Hi, we need a remote-controlled tracked flail mower for the catalogue. The buyers are small grounds contractors, orchards and school estates with banks and rough corners where nobody should walk behind a machine. It has to cut a 500 mm swath, with the height adjustable from 20 to 80 mm, and travel at 3.5 km/h or more. It must climb a 25 per cent slope. People work half a day far from any socket, so it can't depend on one. We expect to sell about 200 a year.

It has to go through a 1.25 m garden gate and stand in a van bay 1.25 m long and 0.8 m high. Keep it under 200 kg, so that an ordinary small trailer and ramps will do. It will live in wet grass, dust and rain.

Safety matters most. The operator stands up to 50 m away. A person beside the machine must also be able to stop everything, and it must stop by itself if the radio link is lost. The flails have to be at rest within 5 seconds of a stop. It must be possible to start it up and drive to the job with the flails standing still. Stones mustn't fly out at people, and no moving part of the cutter's drive may be within reach at any cutting height. Our customers do their own repairs, so blunt flails and whatever else wears quickly must be changeable on site with hand tools. How you build it, and who makes what, is up to you.

**Design reasoning**

**What the brief means in numbers**

The pieces add up to about 181 kg, and fuel, oil and cables bring about 5 kg more. The sums below take 180 kg, or 1,766 N; the full 186 kg raises them by 3%, which their margins cover. On a 25 per cent slope the weight pulls back with 428 N. Rolling resistance, taken as a tenth of the weight, adds about 170 N, so the tracks must push with 600 N. A turn on the spot on turf adds about 235 N a track (0.6 × 1,766 N × 768 mm / (4 × 864 mm)).

**Decisions**

1. **Petrol for cutting, electricity for travel.** Four hours at 3 kW is 12 kWh. Sealed lead batteries hold 432 Wh in 10.4 kg, so an all-battery machine would carry about 290 kg of them. Driving the tracks from the engine by belts would need a reversing drive for each side. Instead, a 5.2 kW petrol engine drives the rotor and a 28 V, 40 A alternator, and two 24 V motors drive the tracks. At full charge the alternator takes about 1.6 kW, which leaves about 3.6 kW for cutting.

2. **Rotor between the tracks.** The tracks are 978 mm long and the hammer circle is 295 mm across. A rotor in front would make 1,273 mm, already too long. Between the tracks it fits, but the cut is narrower than the machine.

3. **The deck hinges on the rear idler bolts.** A parallel linkage would keep the deck level but needs more pivots. Here the rear bolts run on inward through sleeves and carry the deck. Two M12 hangers set its front, and two M20 bolts clamp it in curved slots. A swing of ±4.2° gives a cut of 15 to 93 mm.

4. **Raised sprockets.** A drive at the rear idler would sit on the deck's hinge, with its gearbox only about 30 mm above the ground. At 210 mm height the motors lie end to end under the deck.
   - Speed: 11 teeth × 60 mm × 100 rpm = 66 m/min, or 4.0 km/h.
   - Torque: 300 N × 0.105 m = 32 N m a side on the slope, or 56 N m with a turn added. The gear motors give 45 N m rated and 80 N m peak.
   - Shaft: at 80 N m the 6 mm key presses on the hub with 153 MPa, which S355 bears.
   - Bearings: with 2 kN allowed at the sprocket for drive and pretension, the outer 6205 carries 4 kN against a static rating near 7.8 kN.

5. **Screw tensioners.** In reverse the tight run passes round the front idler and pushes it back with up to 1.5 kN, which a spring would have to resist. Two M12 screws a side hold it rigidly.

6. **Frame of folded sheet and tube.** Each track beam is a 4 mm channel, joined to a 4 mm side plate by three 6 mm ribs. Two 30 × 30 × 2 mm tubes run through both side plates to the beams. One track's 883 N acts 172 mm outside the middle of the deck's pivot bush and bends the frame with 152 N m. If one tube took it all, with a section modulus of about 1,600 mm³ at its vent hole, that is 95 MPa. A tie carries the rear tube on across each beam. Two rollers a side hang between a pair of rockers that swings ±8°.

7. **Twelve swinging hammers.** Blades 54.5 mm wide at 40.5 mm pitch cover exactly 500 mm and overlap by 14 mm. Pulleys of 100 and 125 mm turn the rotor at 2,880 rpm, so the edges run at 44 m/s. A hammer of about 0.3 kg pulls 0.3 × 0.115 × 302² = 3.1 kN, or 20 MPa in the M10 bolt's double shear. Self-aligning bearings accept the lean of welded cheeks.

8. **Clutch-brake on the crankshaft.** A slack-belt clutch would free the rotor but not stop it. A bought 30 N m clutch with a 7 N m spring brake lets go and brakes when its current fails. The rotor's 25 N m peak load is 20 N m at the clutch. The engine gives 15 N m at most, so the spinning masses must supply the rest of such a peak. The alternator's pulley sits ahead of the clutch, so the machine charges and travels with the flails still.

9. **Shielding.** The hood closes the top, 17 chain strands hang in front and a rubber flap behind. The flap is too short to fold into the hammers. Skids stand 7 mm below the hammers and shut the slots through which the rotor is lifted in. A belt guard and belt case move with the deck, so they stay closed at every height.

**How the pieces are made, at 200 machines a year**

- Frames, deck, guards and boxes: laser-cut, folded and welded, with no press tools. S235 of 2 to 6 mm carries load; DC01 of 1.2 mm makes boxes and guards. Inside bend radii equal the sheet thickness, and corners need relief.
- Hubs, wheel discs, housings, sleeves and pulleys: turned. Roller seats, sprocket bores and rotor journals are finished after welding, which distorts them.
- Hammers: 2,400 a year, investment-cast in 42CrMo4 and hardened to 45 HRC, since the narrow boss widens into a broad blade. Sets agree within 2 g.
- Powder coat on welded groups, with seats, bores and threads masked. Joints between weldments have play for it: 1.5 mm a side at the deck's pivots.
- Bought: engine, alternator, clutch-brake, belt tensioner, gear motors, tracks, bearings, batteries, drivers, switches and radio.

**Cables**

- Two 12 V batteries in series feed a two-pole isolator, main fuse, contactor and a 40 A fuse for each driver.
- Three stop buttons in series, one on the rear and one on each side, cut the coil supply directly. The contactor opens, the track brakes close, the clutch brakes the rotor and a relay earths the ignition.
- Each lead leaves the control box by its own gland. The lid bears on foam all round, and the aerial stands outside the steel.

**Assembly**

1. Weld and coat chassis, deck, rotor and wheels; balance the rotor before its coat.
2. Fit rollers, rockers, front idlers and tensioners, then the sprockets, axle housings and gear motors.
3. Build up the deck: engine, alternator, rotor, belts, guards, boxes and side stop buttons.
4. Lower the deck over the motors; fit rear idlers, hangers and clamp bolts.
5. Work the tracks on with the front idlers run back, then tighten them.
6. Fit skids, curtain and batteries, and test every stop.

**Service**

Hammer bolts have their heads toward the rotor's middle and draw out inward, so all twelve hammers change with the rotor in place. The belt guard comes off by two bolts, and the belt case's cover lifts off with one bolt out and two slackened. To change the rotor's belts, a spanner holds the jockey pulley back and the engine is slid forward in its slots.

**Check against the brief**

The model that follows was drawn before the three changes asked for below. All three concern safety, so it can't be released without them.

- Cut 500 mm: met. Height 20 to 80 mm: met, 15 to 93 mm.
- 3.5 km/h: met, 4.0 at rated motor speed.
- 25 per cent slope: met on torque. Grip and stability are to be tested. With the deck at its highest the engine leans about 20° on that slope, so its oil supply must be checked.
- Gate and van: met as drawn. It is about 1,120 × 1,126 × 696 mm, and about 1,150 long and 716 high with deck and tensioners at their worst. The longer hood asked for below must stay within the van bay's 1,250 mm.
- Under 200 kg: not yet shown. As drawn it is about 186 kg (181 + 5), which leaves 14 kg for the three changes still to be made. Their mass must be worked out; the first machine is to be weighed.
- Half a day without a socket: to be tested. Both tracks at full power draw about 60 A (2 × 30 A) and the alternator gives 40 A, so the batteries' 18 Ah cover the difference for less than an hour. The average draw over half a day's mowing has still to be worked out.
- Flails still while starting and travelling: met.
- Flails at rest in 5 s: estimated 2.3 s (0.042 kg m² × 377 rad/s / 7 N m), to be tested.
- Stop beside the machine: met. With a red button on the rear only, someone at the side would have to step behind a moving machine to reach it, so each side has one too, in series with that one. It stands on a bracket above the track, 147 mm in from the track's outer edge (497 − 350 mm from the machine's middle). On the deck itself the left one would lie under the hot cylinder head. Stop on lost radio: not yet met. The board can switch every drive off, but its firmware must do so; to be tested. A hung program would keep the flails running, so a cut-out independent of the board must also open the coil supply when the link drops or the operator presses stop on the remote, and keep it open until it is reset at the machine. Its make, its reaction time and its place in the crowded control box have still to be worked out. Range of 50 m: to be tested.
- Thrown stones: not yet met. The chain curtain ends about 250 mm above the ground, higher than the rotor's axis, so stones can leave under it. It must hang almost to the ground at every cutting height yet stay clear of the hammers. A longer hood alone would outgrow the van, so it must also come down lower in front; then to be tested, in tall grass too.
- Rain and dust: to be tested.
- Cutter's drive out of reach: belts and pulleys stay enclosed at both ends of the deck's swing; the narrow gaps between guard and engine are to be tested with a probe.
- Hand-tool repairs: met for the flails, and for the skids, each held by two M8 screws. A rotor belt, 13 × 8 mm, has to pass through a 12 mm gap between pulley and side plate, so changing it is to be tested. If it jams, the pulley, 132 mm across, can be drawn off its shaft into the side plate's 140 mm window with the deck at its highest.
- 200 a year: met by the processes chosen; not costed.

**Trade-offs**

- The track wraps only 45° of the sprocket, about 1.4 pitches, so one tooth at times takes the whole pull. A slack track may jump. On a bank the brake would then no longer hold the machine, and that I don't accept: a keeper over each sprocket must hold the track on its teeth, at a clearance still to be worked out and then tried on a bank with a slack, muddy track.
- The tensioners take up only 29 mm beyond a new track's length, and an endless track can't be shortened.
- The cut ends about 320 mm inside the machine's right edge, so it can't mow along a wall.
- There is no rear roller and no obstacle sensor, and the cutting height is set with spanners.

design.py (build123d, millimetres) builds the pieces and their assembly, and ends with product, the parts list, where each made piece names the folder of its shop programs. Part 1 of 4:

FILE: design.py
"""FL-500 remote-controlled tracked flail mower. x runs forward from the rear idlers, y to the left, z up."""
import math

from build123d import *


RIGHT, LEFT = -1, 1
SIDES = (RIGHT, LEFT)
PLATE, THICK, SKIN, PANEL, SHEET = 4, 6, 3, 2, 1.2  # frames; ribs and rockers; hood; rear panel; boxes and guards
EDGE_BREAK = 0.3  # blanks that are too large or too thin to tumble are brushed on both faces, before they are folded and coated

# Tracks: 130 x 60 x 35 links, and the wheels that they run round, as (x, z)
TRACK_Y, TRACK_W, TRACK_PITCH, LINKS = 432, 130, 60, 35
TREAD, CARCASS, CORD, RAIL = 30, 13, 7, 5  # from the inner face: lug tops, outer face, steel cords; the rail stands inward
RAIL_W, GROOVE_W, WINDOW_L, HORN_H = 20, 28, 36, 30
REAR_IDLER_D, FRONT_IDLER_D, ROLLER_D, IDLER_T, ROLLER_T = 120, 160, 140, 15, 12
REAR_AXLE = (0, TREAD + RAIL + REAR_IDLER_D / 2)
FRONT_AXLE = (768, TREAD + RAIL + FRONT_IDLER_D / 2)
SPROCKET = (237, 210)
BOGIE, BOGIE_ARM, BOGIE_SWING, ROLLER_SINK = (427, 121), 100, 8, 0.5  # the rollers sink into the rubber
ROLLERS = [(BOGIE[0] + way * BOGIE_ARM, TREAD + ROLLER_D / 2 - ROLLER_SINK) for way in (-1, 1)]
TEETH, TOOTH_PHASE, SPROCKET_D, SPROCKET_T = 11, 10, 218, 12
SPROCKET_HOLES, SPROCKET_HOLE, SPROCKET_PCD, HOLE_PHASE = 6, 40, 110, 25
CORD_R = TEETH * TRACK_PITCH / (2 * math.pi)

# Wheels on M20 bolts, each with two sealed 6004 bearings. The lock nuts take 80 N m (20 kN), which the spacers bear at 190 MPa,
# and the edges of the tension slots, under their washers, at 56 MPa
AXLE, AXLE_HOLE, AXLE_WASHER = 20, 20.5, 3
WHEEL_BEARING = (20, 42, 12, 27)  # bore, outside, width, inner ring
SEAT_PRESS = 0.02  # the housings are this much smaller than their bearings and bushes (N7)
HUB_D, HUB_SEAT_D, IDLER_BORE, ROLLER_BORE, WAIST_D = 52, 50, 36, 30, 38
IDLER_HUB_L, ROLLER_HUB_L, ROLLER_GAUGE = 78, 92, 66  # gauge: between a roller's discs
DISC_RIM, IDLER_WEB, ROLLER_WEB = 6, 4, 3.5  # the discs are turned thin inside their rims
SPACER_D, SPACER_BORE, SPACER_L = 26, 21, 30
ROCKER_BUSH_D, ROCKER_PLAY = 25, 0.5
SLEEVE_D, TENSION_SLEEVE_L, ROD_D, ROD_SEAT = 32, 33, 12, 11  # seat: from the sleeve's axis to the rod's end
TENSION_TAB_X, TENSION_ROD_L = 635, 140
TENSION_TRAVEL = (-68, 12)  # takes up 29 mm more than a new track's length

# Chassis
BEAM_W, BEAM_TOP, BEAM_LOW, BEAM_X, BEAM_TIP = 146, 156, 91, (40, 645), 798
SIDE_Y, SIDE_TOP, SIDE_LOW, SIDE_FRONT, FLANGE_W = 326, 378, 148, 793, 47
RIB_X, RIB_TOP = (88, 393, 603), 292
CROSS_X, CROSS_Z, CROSS, CROSS_WALL, CROSS_VENT = (115, 265), 122, 30, 2, 5  # they run through the side plates to the beams
WELD_GAP = 0.2  # each side of a piece that is welded in between others
PULLEY_WINDOW = 140
BEND_RUN = 0.5  # the side plates' slanted edges run square into the bend

# Track drive, as distances from the middle of the machine
AXLE_BEARING = (25, 52, 15, 33.6)
GEARBOX_Y, GEARBOX_T, MOTOR_OFFSET, MOTOR_TILT, GEAR_RATIO = 316, 64, 104, 12, 30
AXLE_HOUSING_D, AXLE_FLANGE_D, AXLE_PCD, AXLE_HOUSING_END = 62, 100, 80, 397
GEARBOX_STUD_L = 85  # four M8 studs, welded inside each side plate, carry the axle housing and the gearbox
AXLE_BEARINGS_Y = (323, 374)
SEAT_D, KEY, KEY_L, KEY_SINK, KEY_RISE, NOSE_D = 22, 6, 25, 3.5, 2.8, 32  # DIN 6885 keys
SHAFT_Y, SHAFT_KEYS_Y, SHAFT_THREAD, SPLIT_PIN_Y = (272, 459), (292, 412), 18, 453
HUB_START = AXLE_BEARINGS_Y[1] + AXLE_BEARING[2]
HUB_END = TRACK_Y + SPROCKET_T / 2
SPROCKET_BORE, SHAFT_RELIEF_D, AXLE_TUBE_BORE, CENTRE_DEPTH = 38, 15.6, 26, 3.5

# Deck, drawn level; it hinges on the rear axle and is clamped nose up
DECK_PITCH, DECK_SWING = 2.1, 4.2
DECK_HALF, DECK_TOP, DECK_LOW, DECK_REAR, SEAM_X = 270, 355, 60, -33, 60
INNER_HALF = DECK_HALF - PLATE
HOOD_TOP, HOOD_X, BAFFLE_X, BAFFLE_LOW, LIP_X, LIP_Z = 418, (440, 692), 368, 64, 777, (293, 322)
ARCH_X, ARCH_TOP = (-2, 345), 303
CLAMP = (746, 266)
HANGER_ROD_L = 150
PIVOT_BUSH, PIVOT_BOSS_D = (25, 32, 20), 40
STRANDS, STRAND_PITCH, STRAND_Z, STRAND_HOLE = 17, 30, 304, 7
WIRE, LINK_L, LINK_W, RING_D, RING_TURN = 4, 42, 16, 40, -25  # to the wire's middle
FLAP_T, FLAP_W, FLAP_LOW, FLAP_BOLT_Z, FLAP_BOLTS_Y = 4, 520, 18, 80, (-210, -70, 70, 210)  # it hangs below the hammers, and is too short to fold into them
SKID_LOW, SKID_W, SKID_FLAT, SKID_RAMP, SKID_BOLTS = 28, 28, 130, (60, 25), (84, 78)  # ramp: length, angle; bolts: apart, height
SPARE_HOLES, SPARE_HOLE = [(326, 11)], 6.6  # in the engine plate

# Flail rotor
ROTOR, CUT, STATIONS, STATION_PITCH = (539, 182), 500, 12, 40.5
STATION_ANGLES = (0, 150, 270, 120, 240, 30, 180, 330, 90, 300, 60, 210)  # balanced standing and running; neighbours are out of each other's reach
TUBE_D, TUBE_WALL, TUBE_L, TUBE_VENT, END_DISC_T, END_DISC_Y = 76, 3, 516, 4, 12, 231
PIN_R, HAMMER_BOSS, LUG_GAP, HAMMER_BUSH_L, HAMMER_BUSH_D, HAMMER_BUSH_BORE = 80, 24, 25.5, 25, 14, 10.3
WEIGHT_Y, WEIGHT_W, WEIGHT_H = 249, 32, 10
BLADE_W = CUT - (STATIONS - 1) * STATION_PITCH
ROTOR_BEARING = (25, 52, 18, 33.6)  # self-aligning: the welded cheeks may lean 1.5 degrees
STUB_D, STUB_START, ROTOR_BEARING_Y, BEARING_FLOAT = 32, 227, 253, 2.5  # the idle bearing floats, for the welded deck's tolerance
HOUSING_D, HOUSING_START, HOUSING_FLANGE_D, HOUSING_FLANGE_T, HOUSING_PCD = 64, 246, 122, 8, 96
HOUSING_PLAY = 0.6  # in the cheeks, for the powder on cheek and housing

# Engine, clutch, alternator and section A belts
CRANK_H = 106
CRANK = (255, DECK_TOP + CRANK_H)
ENGINE_FACE_Y, ENGINE_FEET = 262, [(x, y) for x in (-96, 66) for y in (157, 233)]  # feet: x from the crankshaft
CYLINDER_TILT, CYLINDER_Y = 16, 215
ENGINE_WINDOW = (80, 70)  # it lightens the plate between the feet, under the crankcase
ENGINE_SLIDE = (-12, 24)  # with the tensioner held off the belts: forward to change them, back for 14 mm more of their stretch
ALTERNATOR, ALTERNATOR_EAR, ALTERNATOR_SWING, BRACKET_Y = (552, 503), 72, 12, 248
ENGINE_PD, ROTOR_PD, ALTERNATOR_PD = 100, 125, 71
BELT_W, BELT_H, BELT_RISE, BELT_ANGLE, GROOVE_DEPTH, GROOVE_EDGE = 13, 8, 3.3, 38, 12, 9
GROOVES_Y = (272, 290, 305)  # alternator, rotor, rotor; a belt passes between the pulley and the side plate
PULLEY_END = GROOVES_Y[-1] + GROOVE_EDGE
PULLEY_RECESS, END_WASHER_D, END_WASHER_BORE, END_WASHER_T = 12, 36, 8.5, 4
CRANK_END, ENGINE_KEY_L = 316, 40
CLUTCH_D, CLUTCH_SEAT, CLUTCH_END = 120, 322, 340  # seat: where the end washer bears
TENSIONER, TENSIONER_ARM, TENSIONER_ANGLE, JOCKEY_D = (548, 318), 110, 158, 90  # its jockey pulley presses on the back of the slack strands
TENSIONER_SWING, TENSIONER_PEG = (-23, 37), 18  # from straight belts to 45 mm of stretch

# Boxes and guards, on the deck
BATTERY_BOX, BATTERY_BOX_SIZE = (229, -145), (206, 190, 201)
BOX_FEET = [(x, y) for x in (-60, 65) for y in (-110, 110)]
CLIP_FOOT = BOX_FEET[1]  # its screw also holds a cable clip under the deck
LID_DROP, LID_PLAY, BOX_STUD_L = 25, 1.5, 230
BATTERY_SIZE, BATTERY_SPOTS = (181, 77, 167), ((-11, -50), (-11, 50))
BATTERY_END_PLAY = 3  # at the stop, so that the welded and coated box takes the longest batteries of this size
BATTERY_STOP_X = BATTERY_SPOTS[0][0] + BATTERY_SIZE[0] / 2 + BATTERY_END_PLAY
BATTERY_LEAD_X = BATTERY_STOP_X + SKIN + 4  # the main leads go down in front of the stop
LEAD_HOLE_X, LEAD_HOLE_D = 87, 30  # in the deck, round their grommet and under the box's floor
BATTERY_CLAMP_W, BATTERY_TONGUE_X, BATTERY_GROMMET, BATTERY_WINDOW = 36, 28, (20, 15), (140, 150)
BATTERY_PLAY = 1  # each side of a battery, at the clamp's lips and tongues, so that the clamp seats on the batteries' tops
CONDUIT_D, CONDUIT_ROOT, CONDUIT_X, CONDUIT_Z, CONDUIT_TILT = 21, 18.5, 86, 402, 10  # x: from the middle of the battery box
GUARD_X, GUARD_Y, GUARD_TOP, GUARD_FOOT = (441, 663), (157, 274), 596, 22
HEX_AF, HEX_PITCH, HEX_ROW, HEX_GRID, HEX_FIRST = 21, 25.5, 22.8, (8, 6), (470, 559)
GUARD_LOOM, LOOM_D = (215, 448), 25  # y, z
GUARD_SCREWS = [(490, 143), (640, 143), (677, 175), (677, 240)]
BELT_GUARD_Y, BELT_GUARD_LOW = (262, 343.5), 394  # it ends above the side plate at every height of the deck
BELT_GUARD = [(566, BELT_GUARD_LOW), (616, 470), (616, 528), (586, 560), (215, 530), (178, 497), (178, BELT_GUARD_LOW)]
BELT_GUARD_BACK_Y, BELT_GUARD_BACK_TOP = 259.5, 552
CLUTCH_LOOM, CLUTCH_GROMMET, CLUTCH_SLIT = (271, 428), (12, 8), 5  # the clutch lead's way through the guard's rear wall: y, z; hole, bore
GUARD_POSTS, POST_D, POST_WALL = [(203, 408), (545, 406)], 14, 2.5  # on the engine, on the cheek
CASE_Y, CASE_TOP, CASE_LOW, CASE_SEAM_X = 317, BELT_GUARD_LOW - 1, 104, 455
BELT_CASE = [(BELT_GUARD[-1][0], CASE_TOP), (482, CASE_LOW), (618, CASE_LOW), (618, 215), (BELT_GUARD[0][0], CASE_TOP)]
CONTROL_X, CONTROL_HALF, CONTROL_Z = (-195, DECK_REAR), 200, (107, 333)
CONTROL_BOLTS = [(y, z) for y in (-180, 180) for z in (190, 290)]
LID_SCREWS_X, LID_SCREW_Z = (-168, -66), 320
COAT_PLAY = 0.3  # at each end of the lid, for the powder on lid and box
LID_SEAL, LID_SEAL_GAP, LEDGE_W = (10, 5), 3.5, 9  # foam tape, squeezed by 30% all round
DRIVER_SCREWS = [(x, z) for x in (-142, -97) for z in (122, 298)]
PANEL_Z, METER_Y, RESET_Y, STOP_Y, ISOLATOR_Y, PANEL_HOLE = 290, 132, 36, -38, -110, 22.3
METER_CUTOUT = (60, 26)
LEADS = ("minus", "plus", "right motor", "right sensors", "right brake", "engine", "left brake", "left sensors", "left motor", "earth", "clutch")
LOOM_Z, LOOM_PITCH, GLAND_D, MOTOR_GLAND_D = 305, 26, 12, 16  # each lead leaves the control box by its own gland, in a window of the rear panel; those of the side stop buttons leave by the box's ends
BOX_GLANDS = {lead: ((k - len(LEADS) // 2) * LOOM_PITCH, MOTOR_GLAND_D if "motor" in lead else GLAND_D) for k, lead in enumerate(LEADS)}  # y, thread
DECK_GLANDS = {"engine": (350, 105), "earth": (118, 200), "clutch": (118, 236)}  # clear of the engine at both ends of its slots
BOARD, BOARD_SIZE, BOARD_CORNER, BOARD_HOLES, STANDOFF_H = (-92, 55), (80, 120, 1.6), 2, (70, 110), 10
CONTACTOR, FUSE, BRANCH_FUSES, RECEIVER = (-100, -65), (-100, -125), (-163, -40), (-165, 60)  # on the box's floor
CONTACTOR_FEET, FUSE_FEET = 64, 84
SIDE_STOP, SIDE_STOP_SIZE, SIDE_STOP_NECK = (4, 350), (72, 72, 60), (-50, 20)  # x, and distance from the middle of the machine; the neck's end, from the box's middle, and its height
SIDE_STOP_TOP = DECK_TOP + PLATE + SIDE_STOP_SIZE[2]
STOP_BRACKET_Y, STOP_BRACKET_W = (216, 372), 56  # it reaches out over the track, clear of the hot cylinder head
STOP_FEET, STOP_SCREWS = ([(way * x, y) for way in (-1, 1)] for x, y in ((18, 234), (20, SIDE_STOP[1])))  # x: from the button's middle
STOP_GLAND = (-46, 220)  # in each end of the control box
AERIAL, AERIAL_L, AERIAL_OFFSET = (-182, 258), 150, 14  # on the box's left end
PLUGS = {"supply": (31, -40), "contactor": (31, -29), "right brake": (31, -17), "left brake": (31, -5), "clutch": (31, 8), "right stop": (31, 20), "engine": (31, 32), "left stop": (31, 45),  # from the board's middle
         "stop": (-31, -39), "right driver": (-31, -26), "reset": (-31, -10), "receiver": (-31, 6), "left driver": (-31, 24), "voltmeter": (-31, 40)}


# Shapes that several pieces use

def outline(points):
    """A face through points (x, y) or (x, y, corner radius)."""
    corners = []
    for before, point, after in zip([points[-1], *points], points, [*points[1:], points[0]]):
        here = Vector(*point[:2])
        back, on = ((Vector(*p[:2]) - here).normalized() for p in (before, after))
        if len(point) == 2:
            corners.append([here])
            continue
        half = math.radians(back.get_angle(on)) / 2
        reach, rise = point[2] / math.tan(half), point[2] / math.sin(half) - point[2]
        corners.append([here + back * reach, here + (back + on).normalized() * rise, here + on * reach])
    with BuildSketch() as face:
        with BuildLine():
            for corner, following in zip(corners, [*corners[1:], corners[0]]):
                if len(corner) == 3:
                    ThreePointArc(*corner)
                Line(corner[-1], following[0])
        make_face()
    return face.sketch


def folded(points, t):
    """The section of sheet t thick that lies left of the line through points, bent with an inside radius of t."""
    ways = [(Vector(*b) - Vector(*a)).normalized() for a, b in zip(points, points[1:])]
    near, far = [], []
    for point, before, after in zip(points, [ways[0], *ways], [*ways, ways[-1]]):
        mitre = (before + after) * (t / (1 + before.dot(after)))
        turn = before.cross(after).Z
        radii = [(), ()] if abs(turn) < 1e-9 else [(2 * t,), (t,)] if turn > 0 else [(t,), (2 * t,)]
        near.append((*point, *radii[0]))
        far.append((point[0] - mitre.Y, point[1] + mitre.X, *radii[1]))
    return outline(near + far[::-1])


def section(profile):
    """Half the section of a round piece, from points (radius, z), to be revolved about z."""
    return Plane.XZ * outline(profile)


def sleeve_profile(outside, bore, length, edge=0.5):
    r, b = outside / 2, bore / 2
    return [(b + edge, length), (r - edge, length), (r, length - edge), (r, edge), (r - edge, 0), (b + edge, 0), (b, edge), (b, length - edge)]


def mirrored(half):
    return half + [(p[0], -p[1], *p[2:]) for p in half[::-1]]


def shifted(points, start):
    return [(r, y - start) for r, y in points]


def slot_face(length, width):
    with BuildSketch() as slot:
        SlotOverall(length, width)
    return slot.sketch


def block(x, y, z, mode=Mode.ADD):
    """A box between the limits x, y and z, in the part being built."""
    with Locations(tuple(min(v) for v in (x, y, z))):
        Box(*(abs(b - a) for a, b in (x, y, z)), align=Align.MIN, mode=mode)


def rod(start, end, d, mode=Mode.ADD):
    """A cylinder from start to end, in the part being built."""
    way = Vector(end) - Vector(start)
    with Locations(Plane(start, z_dir=way)):
        Cylinder(d / 2, way.length, align=(Align.CENTER, Align.CENTER, Align.MIN), mode=mode)


def holes(spots, d):
    """Round holes in the sketch being drawn."""
    with Locations(*spots):
        Circle(d / 2, mode=Mode.SUBTRACT)


def break_edges(piece, t, size):
    """Takes size off the cut edges, on both faces, of the piece being built from sheet t thick. With 0 it stays as the laser leaves it."""
    if size:
        narrow = piece.faces().filter_by(lambda face: 2 * face.area < t * sum(edge.length for edge in face.edges()))
        cuts = narrow.filter_by(lambda face: any(abs(edge.length - t) < 0.001 for edge in face.edges()))
        rims = set(cuts.edges())
        chamfer([edge for edge in (piece.faces() - cuts).edges() if edge in rims], size)


def polar(r, angle, centre=(0, 0)):
    return centre[0] + r * math.cos(math.radians(angle)), centre[1] + r * math.sin(math.radians(angle))


def bolt_circle(d, centre=(0, 0), turn=0):
    return [polar(d / 2, 45 + turn + 90 * k, centre) for k in range(4)]


def tangent_angle(a, ra, b, rb):
    """The direction, from either centre, of the point where a belt leaves wheel a for wheel b, running anticlockwise."""
    return math.degrees(math.atan2(b[1] - a[1], b[0] - a[0]) - math.acos((ra - rb) / math.dist(a, b))) % 360


def loop(wheels):
    """A belt's line round wheels [(centre, radius), ...], anticlockwise: for each its (centre, radius, angle on, angle off). A wheel on its back has a negative radius."""
    off = [tangent_angle(*a, *b) for a, b in zip(wheels, [*wheels[1:], wheels[0]])]
    return [(c, r, on, on + (out - on) % math.copysign(360, r)) for (c, r), on, out in zip(wheels, [off[-1], *off], off)]


def loop_wire(wheels):
    """That line, and a plane across it whose x points outward and whose y runs along the wheels' axes."""
    wraps = loop(wheels)
    with BuildLine() as line:
        for (c, r, on, off), (c2, r2, _, _) in zip(wraps, [*wraps[1:], wraps[0]]):
            ThreePointArc(polar(r, on, c), polar(r, (on + off) / 2, c), polar(r, off, c))
            Line(polar(r, off, c), polar(r2, off, c2))
    c, r, on, _ = wraps[0]
    return line.wire(), Plane((*polar(r, on, c), 0), x_dir=(*polar(1, on), 0), z_dir=(*polar(1, on - 90), 0))


CLAMP_R = math.dist(REAR_AXLE, CLAMP)
CLAMP_ANGLE = math.degrees(math.atan2(CLAMP[1] - REAR_AXLE[1], CLAMP[0])) + DECK_PITCH
CLAMP_PIN = polar(CLAMP_R, CLAMP_ANGLE, REAR_AXLE)  # on the chassis
DECK_PLAY = 1.5  # each side, at the pivot and at the clamp, for the coat and the tolerance of the two weldments
HANGER_L = SIDE_Y - DECK_HALF - DECK_PLAY
HANGER_Y = DECK_HALF + HANGER_L / 2
JOCKEY = polar(TENSIONER_ARM, TENSIONER_ANGLE, TENSIONER)


def against(a, b, along):
    """The middle of a post that lies on the inside of the belt case's wall from a to b."""
    angle = math.degrees(math.atan2(b[1] - a[1], b[0] - a[0]))
    return polar(POST_D / 2 + SHEET, angle + 90, polar(along, angle, a))


CASE_POSTS = [against(*BELT_CASE[:2], 28), against(*BELT_CASE[1:3], 12), against(*BELT_CASE[2:4], 12), against(*BELT_CASE[3:], 165)]
CHEEK_NUTS = [GUARD_POSTS[1], TENSIONER, *CASE_POSTS]  # welded inside the left cheek


# Chassis

def side_plate(flange_start, top_edge, edge=0):
    """A side plate, with its outer face toward +z and its top flange folded to -z."""
    bend = SIDE_TOP - 2 * PLATE
    foot = CROSS_Z - CROSS / 2 - 8
    with BuildPart() as plate:
        with BuildSketch():
            add(outline([(40, SIDE_LOW, 8), (66, SIDE_LOW, 10), (90, foot, 10), (288, foot, 10), (308, SIDE_LOW, 10), (SIDE_FRONT - 8, SIDE_LOW, 14),
                         (SIDE_FRONT, bend - BEND_RUN), (SIDE_FRONT, bend), (flange_start, bend), *top_edge, (38, 244, 20)]))
            SlotArc(CenterArc(REAR_AXLE, CLAMP_R, CLAMP_ANGLE - DECK_SWING, 2 * DECK_SWING), AXLE + 1, mode=Mode.SUBTRACT)
            holes([SPROCKET], AXLE_HOUSING_D + 0.5)
            with Locations(*[(x, CROSS_Z) for x in CROSS_X]):
                RectangleRounded(CROSS + 2 * WELD_GAP, CROSS + 2 * WELD_GAP, 2 * CROSS_WALL, mode=Mode.SUBTRACT)
        extrude(amount=PLATE)
        with BuildSketch(Plane.YZ.offset(flange_start)):
            add(folded([(SIDE_TOP, PLATE - FLANGE_W), (SIDE_TOP, PLATE), (bend - PLATE, PLATE)], PLATE))
            with Locations((bend, 0)):
                Rectangle(4 * PLATE, 4 * PLATE, align=(Align.MAX, Align.CENTER), mode=Mode.SUBTRACT)
        extrude(amount=SIDE_FRONT - flange_start)
        tip = plate.edges().filter_by(Axis.Y).group_by(Axis.Z)[0]
        fillet(tip, 12)
        with BuildSketch(Plane.XZ.offset(-SIDE_TOP)):
            with Locations((CLAMP_PIN[0], HANGER_Y - SIDE_Y)):
                SlotOverall(66, ROD_D + 1)  # the hanger's rod wanders here as the deck swings
        extrude(amount=PLATE, mode=Mode.SUBTRACT)
        break_edges(plate, PLATE, edge)
    return plate.part


def make_side_plate_right(edge=EDGE_BREAK):
    start = 146
    return side_plate(start, [(start, SIDE_TOP - 2 * PLATE - BEND_RUN)], edge)


def make_side_plate_left(edge=EDGE_BREAK):
    """Its flange stops short, to let the belts down to the rotor. With the deck at its highest, the rotor's pulley and bearing come out through the window."""
    top = SIDE_TOP - 3 * PLATE
    rotor = Vector(ROTOR) - Vector(REAR_AXLE)
    with BuildPart() as plate:
        add(mirror(side_plate(650, [(650, top, 2), (142, top, 10)]), Plane.XY, mode=Mode.PRIVATE))
        with BuildSketch():
            with Locations(Vector(REAR_AXLE) + rotor.rotate(Axis.Z, DECK_PITCH + DECK_SWING)):
                Circle(PULLEY_WINDOW / 2)
        extrude(amount=-PLATE, mode=Mode.SUBTRACT)
        break_edges(plate, PLATE, edge)
    return plate.part


def make_track_beam(edge=EDGE_BREAK):
    half, arm = BEAM_W / 2, BEAM_TOP - 2 * PLATE - 2
    rear, front = BEAM_X
    notch = SPACER_D / 2 + 2 * math.dist(BOGIE, ROLLERS[0]) * math.sin(math.radians(BOGIE_SWING / 2))
    with BuildPart() as beam:
        with BuildSketch(Plane.YZ.offset(-30)):
            add(folded([(half, 60), (half, BEAM_TOP), (-half, BEAM_TOP), (-half, 60)], PLATE))
        extrude(amount=840)
        with BuildSketch(Plane.XZ) as web:
            add(outline([(-24, 72, 20), (36, 72, 6), (36, BEAM_LOW, 5), (BEAM_TIP, BEAM_LOW, 18), (BEAM_TIP, arm, 28), (front, arm), (front, BEAM_TOP + 5),
                         (rear, BEAM_TOP + 5), (rear, arm - 10), (rear - 2, arm - 10), (rear - 2, arm), (-20, arm, 30)]))  # the bend's relief is wider than a kerf
            holes(ROLLERS, 2 * notch)  # the roller spacers stop in these
            fillet([v for v in web.vertices() if abs(v.Y - BEAM_LOW) < 0.01 and any(abs(v.X - x) < notch for x, _ in ROLLERS)], 20)
            holes([REAR_AXLE, BOGIE], AXLE_HOLE)
            with Locations((FRONT_AXLE[0] + sum(TENSION_TRAVEL) / 2, FRONT_AXLE[1])):
                SlotCenterToCenter(TENSION_TRAVEL[1] - TENSION_TRAVEL[0] - 0.5, AXLE_HOLE, mode=Mode.SUBTRACT)
        extrude(amount=BEAM_W, both=True, mode=Mode.INTERSECT)
        with BuildSketch(Plane.XY.offset(BEAM_TOP)):
            with Locations(*[(x, s * (ROLLER_GAUGE + ROLLER_T) / 2) for x, _ in ROLLERS for s in SIDES]):
                RectangleRounded(124, ROLLER_T + 6, 2)
            with Locations((SPROCKET[0], 0)):
                RectangleRounded(200, SPROCKET_T + 10, 3)
            with Locations((rear, 0), (front, 0)):
                RectangleRounded(56, 64, 10)  # idlers and guide horns pass
        extrude(amount=-PLATE, mode=Mode.SUBTRACT)
        break_edges(beam, PLATE, edge)
    return beam.part


def make_beam_rib():
    """x runs outward from the side plate, y up from the beam's top."""
    top, tip = RIB_TOP - BEAM_TOP, TRACK_Y + 52 - SIDE_Y - PLATE
    with BuildPart() as rib:
        with BuildSketch():
            add(outline([(0, 0), (tip, 0), (tip - 2, 20, 5), (tip - 20, 20, 5), (tip - 28, 13, 5), (20, 13, 36), (20, top, 16), (0, top)]))
        extrude(amount=THICK / 2, both=True)
    return rib.part


def make_tension_tab():
    with BuildPart() as tab:
        with BuildSketch():
            add(outline([(0, -19), (32, -19, 8), (32, 19, 8), (0, 19)]))
            holes([(TENSION_SLEEVE_L / 2, 0)], ROD_D + 1)
        extrude(amount=THICK / 2, both=True)
    return tab.part


def square_tube(half):
    with BuildPart() as tube:
        with BuildSketch():
            RectangleRounded(CROSS, CROSS, 2 * CROSS_WALL)
            RectangleRounded(CROSS - 2 * CROSS_WALL, CROSS - 2 * CROSS_WALL, CROSS_WALL, mode=Mode.SUBTRACT)
        extrude(amount=half, both=True)
        rod((0, -CROSS / 2, 0), (0, 0, 0), CROSS_VENT, Mode.SUBTRACT)  # vent and drain
    return tube.part


CROSS_HALF, TIE_HALF = TRACK_Y - BEAM_W / 2, BEAM_W / 2 - PLATE - WELD_GAP


def make_cross_member():
    return square_tube(CROSS_HALF)


def make_beam_tie():
    """Carries the rear cross member on across the inside of a beam, so that tube, not the side plate, bears the track's moment."""
    return square_tube(TIE_HALF)


# Wheels

def hub_profile(length, bore, outside):
    """A hub with a 6004 seat in each end; outside: its outer line from the top face down."""
    seat, end, width = (WHEEL_BEARING[1] - SEAT_PRESS) / 2, length / 2, WHEEL_BEARING[2]
    upper = [(bore / 2, end - width - 2), (seat - 2.5, end - width - 2), (seat - 2.5, end - width), (seat, end - width), (seat, end - 0.5), (seat + 0.5, end)]
    return upper + outside + [(r, -z) for r, z in upper[::-1]]


IDLER_HUB = hub_profile(IDLER_HUB_L, IDLER_BORE, [
    (HUB_SEAT_D / 2 - 0.55, IDLER_HUB_L / 2), (HUB_SEAT_D / 2 - 0.05, IDLER_HUB_L / 2 - 0.5), (HUB_SEAT_D / 2 - 0.05, -IDLER_WEB / 2), (HUB_D / 2, -IDLER_WEB / 2),
    (HUB_D / 2, 0.5 - IDLER_HUB_L / 2), (HUB_D / 2 - 0.5, -IDLER_HUB_L / 2)])
ROLLER_SHOULDER = ROLLER_GAUGE / 2 + ROLLER_T - ROLLER_WEB
ROLLER_WAIST = mirrored([(HUB_D / 2, 26), (WAIST_D / 2, 12)])  # the sprocket's teeth pass here
ROLLER_HUB = hub_profile(ROLLER_HUB_L, ROLLER_BORE, mirrored([
    (HUB_SEAT_D / 2 - 0.55, ROLLER_HUB_L / 2), (HUB_SEAT_D / 2 - 0.05, ROLLER_HUB_L / 2 - 0.5), (HUB_SEAT_D / 2 - 0.05, ROLLER_SHOULDER), (HUB_D / 2, ROLLER_SHOULDER),
    *ROLLER_WAIST[:2]]))
ROCKER_BUSH = [(AXLE_HOLE / 2, THICK + AXLE_WASHER + ROCKER_PLAY), (ROCKER_BUSH_D / 2 - 0.44, THICK + AXLE_WASHER + ROCKER_PLAY),
               (ROCKER_BUSH_D / 2 - 0.04, THICK + AXLE_WASHER + ROCKER_PLAY - 0.4), (ROCKER_BUSH_D / 2 - 0.04, AXLE_WASHER - ROCKER_PLAY),
               (18, AXLE_WASHER - ROCKER_PLAY), (18, 0), (AXLE_HOLE / 2, 0)]
WHEEL_SPACER = sleeve_profile(SPACER_D, SPACER_BORE, SPACER_L)
FRONT_SPACER = sleeve_profile(SPACER_D, SPACER_BORE, SPACER_L - AXLE_WASHER)  # a washer lies between it and the slot
IDLER_TUBE = sleeve_profile(SPACER_D, SPACER_BORE, IDLER_HUB_L - 2 * WHEEL_BEARING[2])
ROLLER_TUBE = sleeve_profile(SPACER_D, SPACER_BORE, ROLLER_HUB_L - 2 * WHEEL_BEARING[2])
BOGIE_TUBE = sleeve_profile(SPACER_D, SPACER_BORE, BEAM_W - 2 * PLATE)
TENSION_SLEEVE = sleeve_profile(SLEEVE_D, SPACER_BORE, TENSION_SLEEVE_L)
HANGER_EYE = sleeve_profile(SLEEVE_D, SPACER_BORE, HANGER_L)


def turned(profile):
    with BuildPart() as piece:
        revolve(section(profile), Axis.Z)
    return piece.part


def dished(d, face, web):
    """One face of a wheel disc, from its bore to its rim."""
    return [(HUB_SEAT_D / 2, web), (d / 2 - DISC_RIM - (face - web), web), (d / 2 - DISC_RIM, face), (d / 2 - 1, face), (d / 2, face - 1)]


FRONT_IDLER_DISC = mirrored(dished(FRONT_IDLER_D, IDLER_T / 2, IDLER_WEB / 2))
REAR_IDLER_DISC = mirrored(dished(REAR_IDLER_D, IDLER_T / 2, IDLER_WEB / 2))
ROLLER_DISC = [*dished(ROLLER_D, ROLLER_T, ROLLER_WEB), (ROLLER_D / 2, 1), (ROLLER_D / 2 - 1, 0), (HUB_SEAT_D / 2, 0)]


def make_front_idler_disc():
    return turned(FRONT_IDLER_DISC)


def make_rear_idler_disc():
    return turned(REAR_IDLER_DISC)


def make_roller_disc():
    return turned(ROLLER_DISC)


def make_idler_hub():
    return turned(IDLER_HUB)


def make_roller_hub():
    return turned(ROLLER_HUB)


def make_wheel_spacer():
    return turned(WHEEL_SPACER)


def make_front_spacer():
    return turned(FRONT_SPACER)


def make_idler_tube():
    return turned(IDLER_TUBE)


def make_roller_tube():
    return turned(ROLLER_TUBE)


def make_bogie_tube():
    return turned(BOGIE_TUBE)


def make_rocker_bush():
    return turned(ROCKER_BUSH)


def make_rocker():
    drop = ROLLERS[0][1] - BOGIE[1]
    end = BOGIE_ARM + 19
    with BuildPart() as rocker:
        with BuildSketch():
            add(outline([(-end, drop - 21, 17), (0, -25, 60), (end, drop - 21, 17), (end, drop + 16, 17), (0, 24, 40), (-end, drop + 16, 17)]))
            holes([(0, 0)], ROCKER_BUSH_D)
            holes([(-BOGIE_ARM, drop), (BOGIE_ARM, drop)], AXLE_HOLE)
        extrude(amount=THICK / 2, both=True)
    return rocker.part


def eye(profile):
    """A sleeve with an M12 thread through one wall, toward +x."""
    middle = max(z for _, z in profile) / 2
    with BuildPart() as sleeve:
        revolve(section(profile), Axis.Z)
        rod((0, 0, middle), (SLEEVE_D, 0, middle), ROD_D, Mode.SUBTRACT)
    return sleeve.part


def make_tension_sleeve():
    return eye(TENSION_SLEEVE)


def make_hanger_eye():
    return eye(HANGER_EYE)


# Track drive; z is the distance from the middle of the machine, less that of the gearbox's face

def from_gearbox(points):
    return shifted(points, GEARBOX_Y)


BIG_SEAT, AXLE_BEARING_W = (AXLE_BEARING[1] + 0.015) / 2, AXLE_BEARING[2]  # H7: the outer rings stand still, and keep their clearance
JOURNAL = AXLE_BEARING[0] / 2 + 0.005  # k5
AXLE_HOUSING = from_gearbox([
    (BIG_SEAT + 0.7, AXLE_HOUSING_END), (AXLE_HOUSING_D / 2 - 1, AXLE_HOUSING_END), (AXLE_HOUSING_D / 2, AXLE_HOUSING_END - 1), (AXLE_HOUSING_D / 2, SIDE_Y),
    (AXLE_FLANGE_D / 2 - 0.5, SIDE_Y), (AXLE_FLANGE_D / 2, SIDE_Y - 0.5), (AXLE_FLANGE_D / 2, GEARBOX_Y + 0.5), (AXLE_FLANGE_D / 2 - 0.5, GEARBOX_Y), (BIG_SEAT + 0.7, GEARBOX_Y),
    (BIG_SEAT, GEARBOX_Y + 0.7), (BIG_SEAT, AXLE_BEARINGS_Y[0] + AXLE_BEARING_W), (23, AXLE_BEARINGS_Y[0] + AXLE_BEARING_W), (23, AXLE_BEARINGS_Y[1]), (BIG_SEAT, AXLE_BEARINGS_Y[1]),
    (BIG_SEAT, AXLE_HOUSING_END - 0.7)])
SEAT = SEAT_D / 2 - 0.015  # a sliding fit in the hubs
SHAFT_RELIEF = (HUB_END - 2, HUB_END + 1)
SPROCKET_SHAFT = from_gearbox([
    (0, SHAFT_Y[1]), (SHAFT_THREAD / 2 - 1.2, SHAFT_Y[1]), (SHAFT_THREAD / 2, SHAFT_Y[1] - 1.2), (SHAFT_THREAD / 2, SHAFT_RELIEF[1]),
    (SHAFT_RELIEF_D / 2, SHAFT_RELIEF[1]), (SHAFT_RELIEF_D / 2, SHAFT_RELIEF[0]),
    (SEAT - 0.5, SHAFT_RELIEF[0]), (SEAT, SHAFT_RELIEF[0] - 0.5), (SEAT, HUB_START - 1), (JOURNAL - 0.5, HUB_START - 1), (JOURNAL, HUB_START - 1.5), (JOURNAL, AXLE_BEARINGS_Y[0]),
    (15.5, AXLE_BEARINGS_Y[0]), (15.5, GEARBOX_Y + 1), (SEAT, GEARBOX_Y + 1), (SEAT, SHAFT_Y[0] + 1), (SEAT - 1, SHAFT_Y[0]), (0, SHAFT_Y[0])])
SPROCKET_HUB = from_gearbox([
    (SEAT_D / 2 + 0.5, HUB_END), (SPROCKET_BORE / 2 - 0.65, HUB_END), (SPROCKET_BORE / 2 - 0.15, HUB_END - 0.5), (SPROCKET_BORE / 2 - 0.15, HUB_END - SPROCKET_T), (23, HUB_END - SPROCKET_T),
    (23, AXLE_HOUSING_END + 3), (22, AXLE_HOUSING_END + 2), (NOSE_D / 2, AXLE_HOUSING_END + 2), (NOSE_D / 2, HUB_START + 1), (NOSE_D / 2 - 0.5, HUB_START), (SEAT_D / 2 + 0.5, HUB_START),
    (SEAT_D / 2, HUB_START + 0.5), (SEAT_D / 2, HUB_END - 0.5)])
AXLE_TUBE = sleeve_profile(NOSE_D, AXLE_TUBE_BORE, AXLE_BEARINGS_Y[1] - AXLE_BEARINGS_Y[0] - AXLE_BEARING_W)


def keyseat(z):
    """A closed keyway on +x of the shaft being built, centred at z."""
    extrude(Plane((SEAT_D / 2 - KEY_SINK, 0, z), x_dir=(0, 0, 1), z_dir=(1, 0, 0)) * slot_face(KEY_L, KEY), amount=KEY, mode=Mode.SUBTRACT)


def keyway(bore=SEAT_D, width=KEY, rise=KEY_RISE):
    """A keyway on +x, right through the hub being built."""
    block((0, bore / 2 + rise), (-width / 2, width / 2), (-200, 200), Mode.SUBTRACT)


def make_axle_housing():
    with BuildPart() as housing:
        revolve(section(AXLE_HOUSING), Axis.Z)
        with Locations(*[(x, y, SIDE_Y - GEARBOX_Y) for x, y in bolt_circle(AXLE_PCD)]):
            CounterSinkHole(9 / 2, 12 / 2, SIDE_Y - GEARBOX_Y, 90)  # room for the studs' welds
    return housing.part


def make_sprocket_shaft():
    with BuildPart() as shaft:
        revolve(section(SPROCKET_SHAFT), Axis.Z)
        for y in SHAFT_KEYS_Y:
            keyseat(y - GEARBOX_Y)
        rod((-SEAT_D, 0, SPLIT_PIN_Y - GEARBOX_Y), (SEAT_D, 0, SPLIT_PIN_Y - GEARBOX_Y), 4, Mode.SUBTRACT)
        with Locations((0, 0, SHAFT_Y[1] - GEARBOX_Y)):
            Cone(0, CENTRE_DEPTH * math.tan(math.radians(30)), CENTRE_DEPTH, align=(Align.CENTER, Align.CENTER, Align.MAX), mode=Mode.SUBTRACT)  # centre hole
    return shaft.part


def make_sprocket_hub():
    with BuildPart() as hub:
        revolve(section(SPROCKET_HUB), Axis.Z)
        keyway()
    return hub.part


def make_axle_tube():
    return turned(AXLE_TUBE)


def make_sprocket():
    root, tip = CORD_R - CORD - RAIL + 0.6, SPROCKET_D / 2
    tooth = [(root, -9.3, 9), (tip, -4.4, 3), (tip, 4.4, 3), (root, 9.3, 9)]  # radius, angle from its middle, corner
    with BuildPart() as sprocket:
        with BuildSketch():
            add(outline([(*polar(r, angle + k * 360 / TEETH), corner) for k in range(TEETH) for r, angle, corner in tooth]))
            with PolarLocations(SPROCKET_PCD / 2, SPROCKET_HOLES, HOLE_PHASE):
                Circle(SPROCKET_HOLE / 2, mode=Mode.SUBTRACT)
            holes([(0, 0)], SPROCKET_BORE)
        extrude(amount=SPROCKET_T / 2, both=True)
    return sprocket.part


# Deck

ROTOR_SLOT = STUB_D / 2 + 2  # the rotor is lifted in through this, and the skid shuts it
SKID_HOLES = [(way * SKID_BOLTS[0] / 2, SKID_BOLTS[1]) for way in (-1, 1)]  # x: from the rotor


def cheek(arch_corner, top_edge, bolts, pegs, edge):
    proud, rear = HOOD_TOP + PLATE, DECK_REAR - PLATE
    with BuildPart() as plate:
        with BuildSketch():
            add(outline([(rear, DECK_LOW, 14), (32, DECK_LOW, 26), (32, 122, 16), (ARCH_X[0], 134, 10), (ARCH_X[0], ARCH_TOP, 70), *arch_corner, (ARCH_X[1], DECK_LOW, 10),
                         (ROTOR[0] - ROTOR_SLOT, DECK_LOW, 4), (ROTOR[0] - ROTOR_SLOT, ROTOR[1]), (ROTOR[0] + ROTOR_SLOT, ROTOR[1]), (ROTOR[0] + ROTOR_SLOT, DECK_LOW, 4),
                         (732, DECK_LOW, 40), (818, 298, 70), (HOOD_X[1] + 3, proud, 10), (HOOD_X[0] - 3, proud, 6), (BAFFLE_X - 8, DECK_TOP, 6), *top_edge, (rear, DECK_TOP, 6)]))
            holes([REAR_AXLE], PIVOT_BOSS_D + 0.3)
            holes([ROTOR], HOUSING_D + HOUSING_PLAY)
            holes([*bolt_circle(HOUSING_PCD, ROTOR), *[(ROTOR[0] + x, z) for x, z in SKID_HOLES], *bolts], 9)
            holes([CLAMP], AXLE_HOLE)
            holes([(682, 398)], 14)  # lifting eye
            for peg in pegs:
                holes([peg], 6.5)
        extrude(amount=PLATE / 2, both=True)
        break_edges(plate, PLATE, edge)
    return plate.part


def make_cheek_right(edge=EDGE_BREAK):
    return cheek([(ARCH_X[1], ARCH_TOP, 30)], [], [], [], edge)


def make_cheek_left(edge=EDGE_BREAK):
    """It is the back of the belt case, across the corner of its arch and up to the engine."""
    lobe = [(338, DECK_TOP, 4), (334, 408, 8), (170, 392, 8), (166, DECK_TOP, 4)]
    return cheek([(262, ARCH_TOP, 30), (ARCH_X[1], 221, 30)], lobe, CHEEK_NUTS, [polar(TENSIONER_PEG, TENSIONER_ANGLE + 180, TENSIONER)], edge)


def make_skid():
    """Meets the ground before the hammers do, and shields their circle from the side. x runs from the rotor's axis, y up, z outward."""
    bend, (ramp, angle) = 2 * SKIN, SKID_RAMP
    heel = (SKID_FLAT / 2, SKID_LOW + bend)
    toe = polar(ramp, angle, heel)
    nose, tongue, top = polar(8, angle + 90, toe), ROTOR_SLOT + 4, SKID_BOLTS[1] + 16
    half = [heel, toe, (*nose, 3), (60, nose[1], 6), (60, top, 10), (tongue, top, 4), (tongue, ROTOR[1] - 44, 4)]
    sole = [Vector(-toe[0], toe[1]), Vector(-heel[0], heel[1]), Vector(heel), Vector(toe)]
    with BuildPart() as skid:
        with BuildSketch():
            add(outline(half + [(-p[0], *p[1:]) for p in half[::-1]]))
            holes(SKID_HOLES, 9)
        extrude(amount=SKIN)
        for a, b in zip(sole, sole[1:]):
            with BuildSketch(Plane((a + b) / 2, x_dir=(b - a).rotate(Axis.Z, -90), z_dir=a - b)):
                add(folded([(-1, 0), (bend, 0), (bend, SKID_W)], SKIN))
            extrude(amount=(b - a).length / 2 - 1, both=True)
    return skid.part


def make_hood(edge=EDGE_BREAK):
    line = [(LIP_X, LIP_Z[0]), (LIP_X, LIP_Z[1]), (HOOD_X[1], HOOD_TOP), (HOOD_X[0], HOOD_TOP), (BAFFLE_X, DECK_TOP + PLATE), (BAFFLE_X, BAFFLE_LOW)]
    with BuildPart() as hood:
        with BuildSketch(Plane.XZ):
            add(folded(line, SKIN))
        extrude(amount=INNER_HALF, both=True)
        break_edges(hood, SKIN, edge)
        with BuildSketch(Plane.YZ.offset(LIP_X)):
            with Locations((0, STRAND_Z)), GridLocations(STRAND_PITCH, 0, STRANDS, 1):
                Circle(STRAND_HOLE / 2)
        extrude(amount=-SKIN, mode=Mode.SUBTRACT)
        for y in FLAP_BOLTS_Y:
            rod((BAFFLE_X, y, FLAP_BOLT_Z), (BAFFLE_X + SKIN, y, FLAP_BOLT_Z), 6.6, Mode.SUBTRACT)
        for x, y in GUARD_SCREWS:
            rod((x, y, HOOD_TOP), (x, y, HOOD_TOP - SKIN), 5.5, Mode.SUBTRACT)
    return hood.part


def on_battery_box(spot):
    return BATTERY_BOX[0] + spot[0], BATTERY_BOX[1] + spot[1]


def make_engine_plate():
    with BuildPart() as plate:
        with BuildSketch():
            with Locations((SEAM_X, 0)):
                Rectangle(BAFFLE_X - SEAM_X, 2 * INNER_HALF, align=(Align.MIN, Align.CENTER))
            with Locations(*[(CRANK[0] + x + sum(ENGINE_SLIDE) / 2, y) for x, y in ENGINE_FEET]):
                SlotCenterToCenter(ENGINE_SLIDE[1] - ENGINE_SLIDE[0], 9, mode=Mode.SUBTRACT)
            holes([on_battery_box(foot) for foot in BOX_FEET], 6.6)
            holes([on_battery_box((LEAD_HOLE_X, 0))], LEAD_HOLE_D)
            with Locations(on_battery_box((BATTERY_SPOTS[0][0], 0))):
                RectangleRounded(*BATTERY_WINDOW, 15, mode=Mode.SUBTRACT)  # the batteries stand on its rim
            with Locations((CRANK[0] + (ENGINE_FEET[0][0] + ENGINE_FEET[-1][0]) / 2, (ENGINE_FEET[0][1] + ENGINE_FEET[-1][1]) / 2)):
                RectangleRounded(*ENGINE_WINDOW, 15, mode=Mode.SUBTRACT)
            holes(DECK_GLANDS.values(), GLAND_D)
            holes(SPARE_HOLES, SPARE_HOLE)
        extrude(amount=-PLATE)
    return plate.part


def make_rear_panel(edge=EDGE_BREAK):
    with BuildPart() as panel:
        with BuildSketch(Plane.XZ):
            add(folded([(SEAM_X, DECK_TOP), (DECK_REAR, DECK_TOP), (DECK_REAR, DECK_LOW + 14)], PANEL))
        extrude(amount=INNER_HALF, both=True)
        with BuildSketch(Plane.YZ.offset(DECK_REAR)):
            with Locations(*CONTROL_BOLTS):
                Circle(9 / 2)
            with Locations((0, sum(CONTROL_Z) / 2 + 3)):
                RectangleRounded(330, 206, 12)
        extrude(amount=PANEL, mode=Mode.SUBTRACT)
        for x, y in [(SIDE_STOP[0] + x, s * y) for s in SIDES for x, y in STOP_FEET]:
            rod((x, y, DECK_TOP), (x, y, DECK_TOP - PANEL), 6.6, Mode.SUBTRACT)
        break_edges(panel, PANEL, edge)
    return panel.part


def make_stop_bracket():
    """Carries a side stop button. x runs from the button's middle, y outward from the middle of the machine."""
    inner, outer = STOP_BRACKET_Y
    with BuildPart() as bracket:
        with BuildSketch():
            with Locations((0, (inner + outer) / 2)):
                RectangleRounded(STOP_BRACKET_W, outer - inner, 8)
            holes(STOP_FEET, 6.6)
            holes(STOP_SCREWS, 5.5)
        extrude(amount=PLATE)
    return bracket.part


def make_alternator_bracket():
    """A cradle with the pivot below and the tightening slot above."""
    foot, ear = HOOD_TOP - ALTERNATOR[1], ALTERNATOR_EAR
    with BuildPart() as bracket:
        with BuildSketch():
            add(outline([(-45, foot), (100, foot), (100, 40, 20), (55, ear + 15, 20), (-46, ear + 15, 8), (-46, ear - 15, 8), (20, ear - 15, 20), (62, 25, 30), (62, -25, 30),
                         (20, 15 - ear, 20), (-35, 15 - ear, 8)]))
            holes([(0, -ear)], 9)
            SlotArc(CenterArc((0, -ear), 2 * ear, 90 - ALTERNATOR_SWING, 2 * ALTERNATOR_SWING), 9, mode=Mode.SUBTRACT)
        extrude(amount=THICK / 2, both=True)
    return bracket.part


PIVOT_L = PIVOT_BUSH[2]

PIVOT_BOSS = [(PIVOT_BUSH[1] / 2 + 0.5, PIVOT_L), (PIVOT_BOSS_D / 2 - 0.5, PIVOT_L), (PIVOT_BOSS_D / 2, PIVOT_L - 0.5), (PIVOT_BOSS_D / 2, PIVOT_L - PLATE), (23, PIVOT_L - PLATE), (23, 0.5), (22.5, 0),
              (PIVOT_BUSH[1] / 2 + 0.5, 0), ((PIVOT_BUSH[1] - SEAT_PRESS) / 2, 0.5), ((PIVOT_BUSH[1] - SEAT_PRESS) / 2, PIVOT_L - 0.5)]
PIVOT_START = DECK_HALF - PIVOT_L - DECK_PLAY
PIVOT_SLEEVE_L = TRACK_Y - BEAM_W / 2 - PIVOT_START
PIVOT_SLEEVE = [(SPACER_BORE / 2, PIVOT_SLEEVE_L), (SLEEVE_D / 2 - 0.5, PIVOT_SLEEVE_L), (SLEEVE_D / 2, PIVOT_SLEEVE_L - 0.5), (SLEEVE_D / 2, PIVOT_L + 2 * DECK_PLAY),
                (PIVOT_BUSH[0] / 2 - 0.04, PIVOT_L + 2 * DECK_PLAY), (PIVOT_BUSH[0] / 2 - 0.04, 0.5), (PIVOT_BUSH[0] / 2 - 0.54, 0), (SPACER_BORE / 2, 0)]


def make_pivot_boss():
    return turned(PIVOT_BOSS)


def make_pivot_sleeve():
    return turned(PIVOT_SLEEVE)


def flap_sheet(above, below, t, edge=0):
    with BuildPart() as sheet:
        with BuildSketch():
            with Locations((0, (above - below) / 2)):
                RectangleRounded(FLAP_W, above + below, 4)
            holes([(y, 0) for y in FLAP_BOLTS_Y], 6.6)
        extrude(amount=t)
        break_edges(sheet, t, edge)
    return sheet.part


def make_flap():
    return flap_sheet(15, FLAP_BOLT_Z - FLAP_LOW, FLAP_T)


def make_flap_strip(edge=EDGE_BREAK):
    return flap_sheet(12, 12, PANEL, edge)


# Flail rotor; z is the distance from the middle of the machine, less that of a round piece's inner end

BEARING_END = ROTOR_BEARING_Y + ROTOR_BEARING[2]
HOUSING_END = DECK_HALF + HOUSING_FLANGE_T
BORE_CLIP, SHAFT_CLIP = (55, 2.15, 2), (23.9, 1.3, 1.2)  # DIN 472 and DIN 471: groove, its width, ring


def housing_profile(groove, floor):
    return shifted([
        (22.5, HOUSING_END), (HOUSING_FLANGE_D / 2 - 0.5, HOUSING_END), (HOUSING_FLANGE_D / 2, HOUSING_END - 0.5), (HOUSING_FLANGE_D / 2, DECK_HALF), (HOUSING_D / 2, DECK_HALF),
        (HOUSING_D / 2, HOUSING_START + 1), (HOUSING_D / 2 - 1, HOUSING_START), (BIG_SEAT + 0.7, HOUSING_START), (BIG_SEAT, HOUSING_START + 0.7), *groove,
        (BIG_SEAT, floor), (22, floor), (22, HOUSING_END - 0.5)], HOUSING_START)


DRIVE_HOUSING = housing_profile([(BIG_SEAT, ROTOR_BEARING_Y - BORE_CLIP[1]), (BORE_CLIP[0] / 2, ROTOR_BEARING_Y - BORE_CLIP[1]), (BORE_CLIP[0] / 2, ROTOR_BEARING_Y), (BIG_SEAT, ROTOR_BEARING_Y)], BEARING_END)
IDLE_HOUSING = housing_profile([], BEARING_END + BEARING_FLOAT)  # the outer ring slides
STUB_ROOT = [(JOURNAL, ROTOR_BEARING_Y), (STUB_D / 2, ROTOR_BEARING_Y), (STUB_D / 2, STUB_START + 1), (STUB_D / 2 - 1, STUB_START), (0, STUB_START)]
IDLE_STUB_END, DRIVE_STUB_END = BEARING_END + 5, PULLEY_END - PULLEY_RECESS - 1
IDLE_STUB = shifted([
    (0, IDLE_STUB_END), (JOURNAL - 1, IDLE_STUB_END), (JOURNAL, IDLE_STUB_END - 1), (JOURNAL, BEARING_END + SHAFT_CLIP[1]), (SHAFT_CLIP[0] / 2, BEARING_END + SHAFT_CLIP[1]),
    (SHAFT_CLIP[0] / 2, BEARING_END), (JOURNAL, BEARING_END), *STUB_ROOT], STUB_START)
DRIVE_STUB = shifted([(0, DRIVE_STUB_END), (SEAT - 1, DRIVE_STUB_END), (SEAT, DRIVE_STUB_END - 1), (SEAT, BEARING_END - 1), (JOURNAL - 0.5, BEARING_END - 1), (JOURNAL, BEARING_END - 1.5), *STUB_ROOT], STUB_START)
STUB_KEY_Y, STUB_THREAD = (BEARING_END + DRIVE_STUB_END) / 2, (8, 22, 27)  # M8: tapped, drilled
HAMMER_BUSH = sleeve_profile(HAMMER_BUSH_D, HAMMER_BUSH_BORE, HAMMER_BUSH_L, 0.3)  # it slips in between the coated lugs, and the bolt draws them on to it
END_WASHER = sleeve_profile(END_WASHER_D, END_WASHER_BORE, END_WASHER_T)


def make_rotor_tube():
    with BuildPart() as tube:
        Cylinder(TUBE_D / 2, TUBE_L)
        Cylinder(TUBE_D / 2 - TUBE_WALL, TUBE_L, mode=Mode.SUBTRACT)
        rod((0, 0, 0), (0, TUBE_D, 0), TUBE_VENT, Mode.SUBTRACT)  # vent for welding
    return tube.part


def make_rotor_disc():
    with BuildPart() as disc:
        with BuildSketch():
            Circle(TUBE_D / 2 - TUBE_WALL - 0.2)
            holes([(0, 0)], STUB_D + 0.3)
        extrude(amount=END_DISC_T)
    return disc.part


def make_idle_stub():
    return turned(IDLE_STUB)


def make_drive_stub():
    end = DRIVE_STUB_END - STUB_START
    with BuildPart() as stub:
        revolve(section(DRIVE_STUB), Axis.Z)
        keyseat(STUB_KEY_Y - STUB_START)
        rod((0, 0, end), (0, 0, end - STUB_THREAD[1]), STUB_THREAD[0], Mode.SUBTRACT)
        rod((0, 0, end), (0, 0, end - STUB_THREAD[2]), 6.8, Mode.SUBTRACT)
    return stub.part


def make_hammer_lug():
    """The origin is the rotor's axis."""
    with BuildPart() as lug:
        with BuildSketch():
            add(outline([(20, -19), (PIN_R + 15, -14, 13), (PIN_R + 15, 14, 13), (20, 19)]))
            holes([(0, 0)], TUBE_D)
            holes([(PIN_R, 0)], 10.5)
        extrude(amount=THICK / 2, both=True)
    return lug.part


def make_balance_weight():
    """The origin is the rotor's axis. The two at each end cancel as drawn; on the balancing machine they are spread, for up to 2800 g mm, and welded there."""
    with BuildPart() as weight:
        with BuildSketch():
            add(outline(mirrored([(20, -WEIGHT_W / 2), (TUBE_D / 2 + WEIGHT_H, -WEIGHT_W / 2, 4)])))
            holes([(0, 0)], TUBE_D)
        extrude(amount=END_DISC_T / 2, both=True)
    return weight.part


HAMMER_BACK, HAMMER_EDGE = 47, (66, 20)


def make_hammer():
    """The origin is its pin; it flies out along x and cuts toward +y."""
    boss, blade = HAMMER_BOSS / 2, BLADE_W / 2
    with BuildPart() as hammer:
        with BuildSketch():
            add(outline([(0, -8), (HAMMER_BACK + 10, -11, 14), HAMMER_EDGE, (HAMMER_EDGE[0] - 0.8, HAMMER_EDGE[1] + 0.3), (HAMMER_BACK + 3, 0, 14), (0, 8)]))
            Circle(14)
            holes([(0, 0)], HAMMER_BUSH_D + 0.6)
        extrude(amount=blade, both=True)
        with BuildSketch(Plane.XZ):
            add(outline(mirrored([(-12.5, boss), (24, boss, 10), (HAMMER_BACK, blade), (70, blade)])))  # the flat on its back takes the gate
        extrude(amount=30, both=True, mode=Mode.INTERSECT)
    return hammer.part


def make_hammer_bush():
    return turned(HAMMER_BUSH)


def rotor_housing(profile):
    top = HOUSING_END - HOUSING_START
    with BuildPart() as housing:
        revolve(section(profile), Axis.Z)
        with Locations(*[(x, y, top) for x, y in bolt_circle(HOUSING_PCD)]):
            CounterSinkHole(9 / 2, 18 / 2, HOUSING_FLANGE_T, 90)
    return housing.part


def make_drive_housing():
    return rotor_housing(DRIVE_HOUSING)


def make_idle_housing():
    return rotor_housing(IDLE_HOUSING)


def vee(pitch_d, y):
    """A section A groove, from its outer flank to its inner."""
    rim, floor = pitch_d / 2 + BELT_RISE, BELT_W / 2 - GROOVE_DEPTH * math.tan(math.radians(BELT_ANGLE / 2))
    return [(rim, y + BELT_W / 2), (rim - GROOVE_DEPTH, y + floor), (rim - GROOVE_DEPTH, y - floor), (rim, y - BELT_W / 2)]


ENGINE_SHAFT, ENGINE_KEY, ENGINE_KEY_RISE = 20, 5, 2.3
ENGINE_PULLEY_START, CLUTCH_START, ROTOR_RIM_START = GROOVES_Y[0] - GROOVE_EDGE, GROOVES_Y[0] + GROOVE_EDGE, GROOVES_Y[1] - GROOVE_EDGE
ENGINE_RIM, ROTOR_RIM = ENGINE_PD / 2 + BELT_RISE, ROTOR_PD / 2 + BELT_RISE
ENGINE_PULLEY = shifted([  # it drives the alternator, also while the clutch is out
    (ENGINE_SHAFT / 2 + 0.5, CLUTCH_START), (ENGINE_RIM - 0.5, CLUTCH_START), (ENGINE_RIM, CLUTCH_START - 0.5), *vee(ENGINE_PD, GROOVES_Y[0]),
    (ENGINE_RIM, ENGINE_PULLEY_START + 0.5), (ENGINE_RIM - 0.5, ENGINE_PULLEY_START), (ENGINE_SHAFT / 2 + 0.5, ENGINE_PULLEY_START), (ENGINE_SHAFT / 2, ENGINE_PULLEY_START + 0.5),
    (ENGINE_SHAFT / 2, CLUTCH_START - 0.5)], ENGINE_PULLEY_START)
ROTOR_PULLEY = shifted([
    (45.5, PULLEY_END), (ROTOR_RIM - 0.5, PULLEY_END), (ROTOR_RIM, PULLEY_END - 0.5), *[p for y in GROOVES_Y[:0:-1] for p in vee(ROTOR_PD, y)], (ROTOR_RIM, ROTOR_RIM_START + 0.5),
    (ROTOR_RIM - 0.5, ROTOR_RIM_START), (20, ROTOR_RIM_START), (NOSE_D / 2 + 0.5, ROTOR_RIM_START - 3.5), (NOSE_D / 2 + 0.5, BEARING_END), (SEAT_D / 2 + 0.5, BEARING_END),
    (SEAT_D / 2, BEARING_END + 0.5), (SEAT_D / 2, PULLEY_END - PULLEY_RECESS), (45, PULLEY_END - PULLEY_RECESS), (45, PULLEY_END - 0.5)], BEARING_END)


def make_engine_pulley():
    with BuildPart() as pulley:
        revolve(section(ENGINE_PULLEY), Axis.Z)
        keyway(ENGINE_SHAFT, ENGINE_KEY, ENGINE_KEY_RISE)
    return pulley.part


def make_rotor_pulley():
    with BuildPart() as pulley:
        revolve(section(ROTOR_PULLEY), Axis.Z)
        keyway()
    return pulley.part


def make_end_washer():
    return turned(END_WASHER)
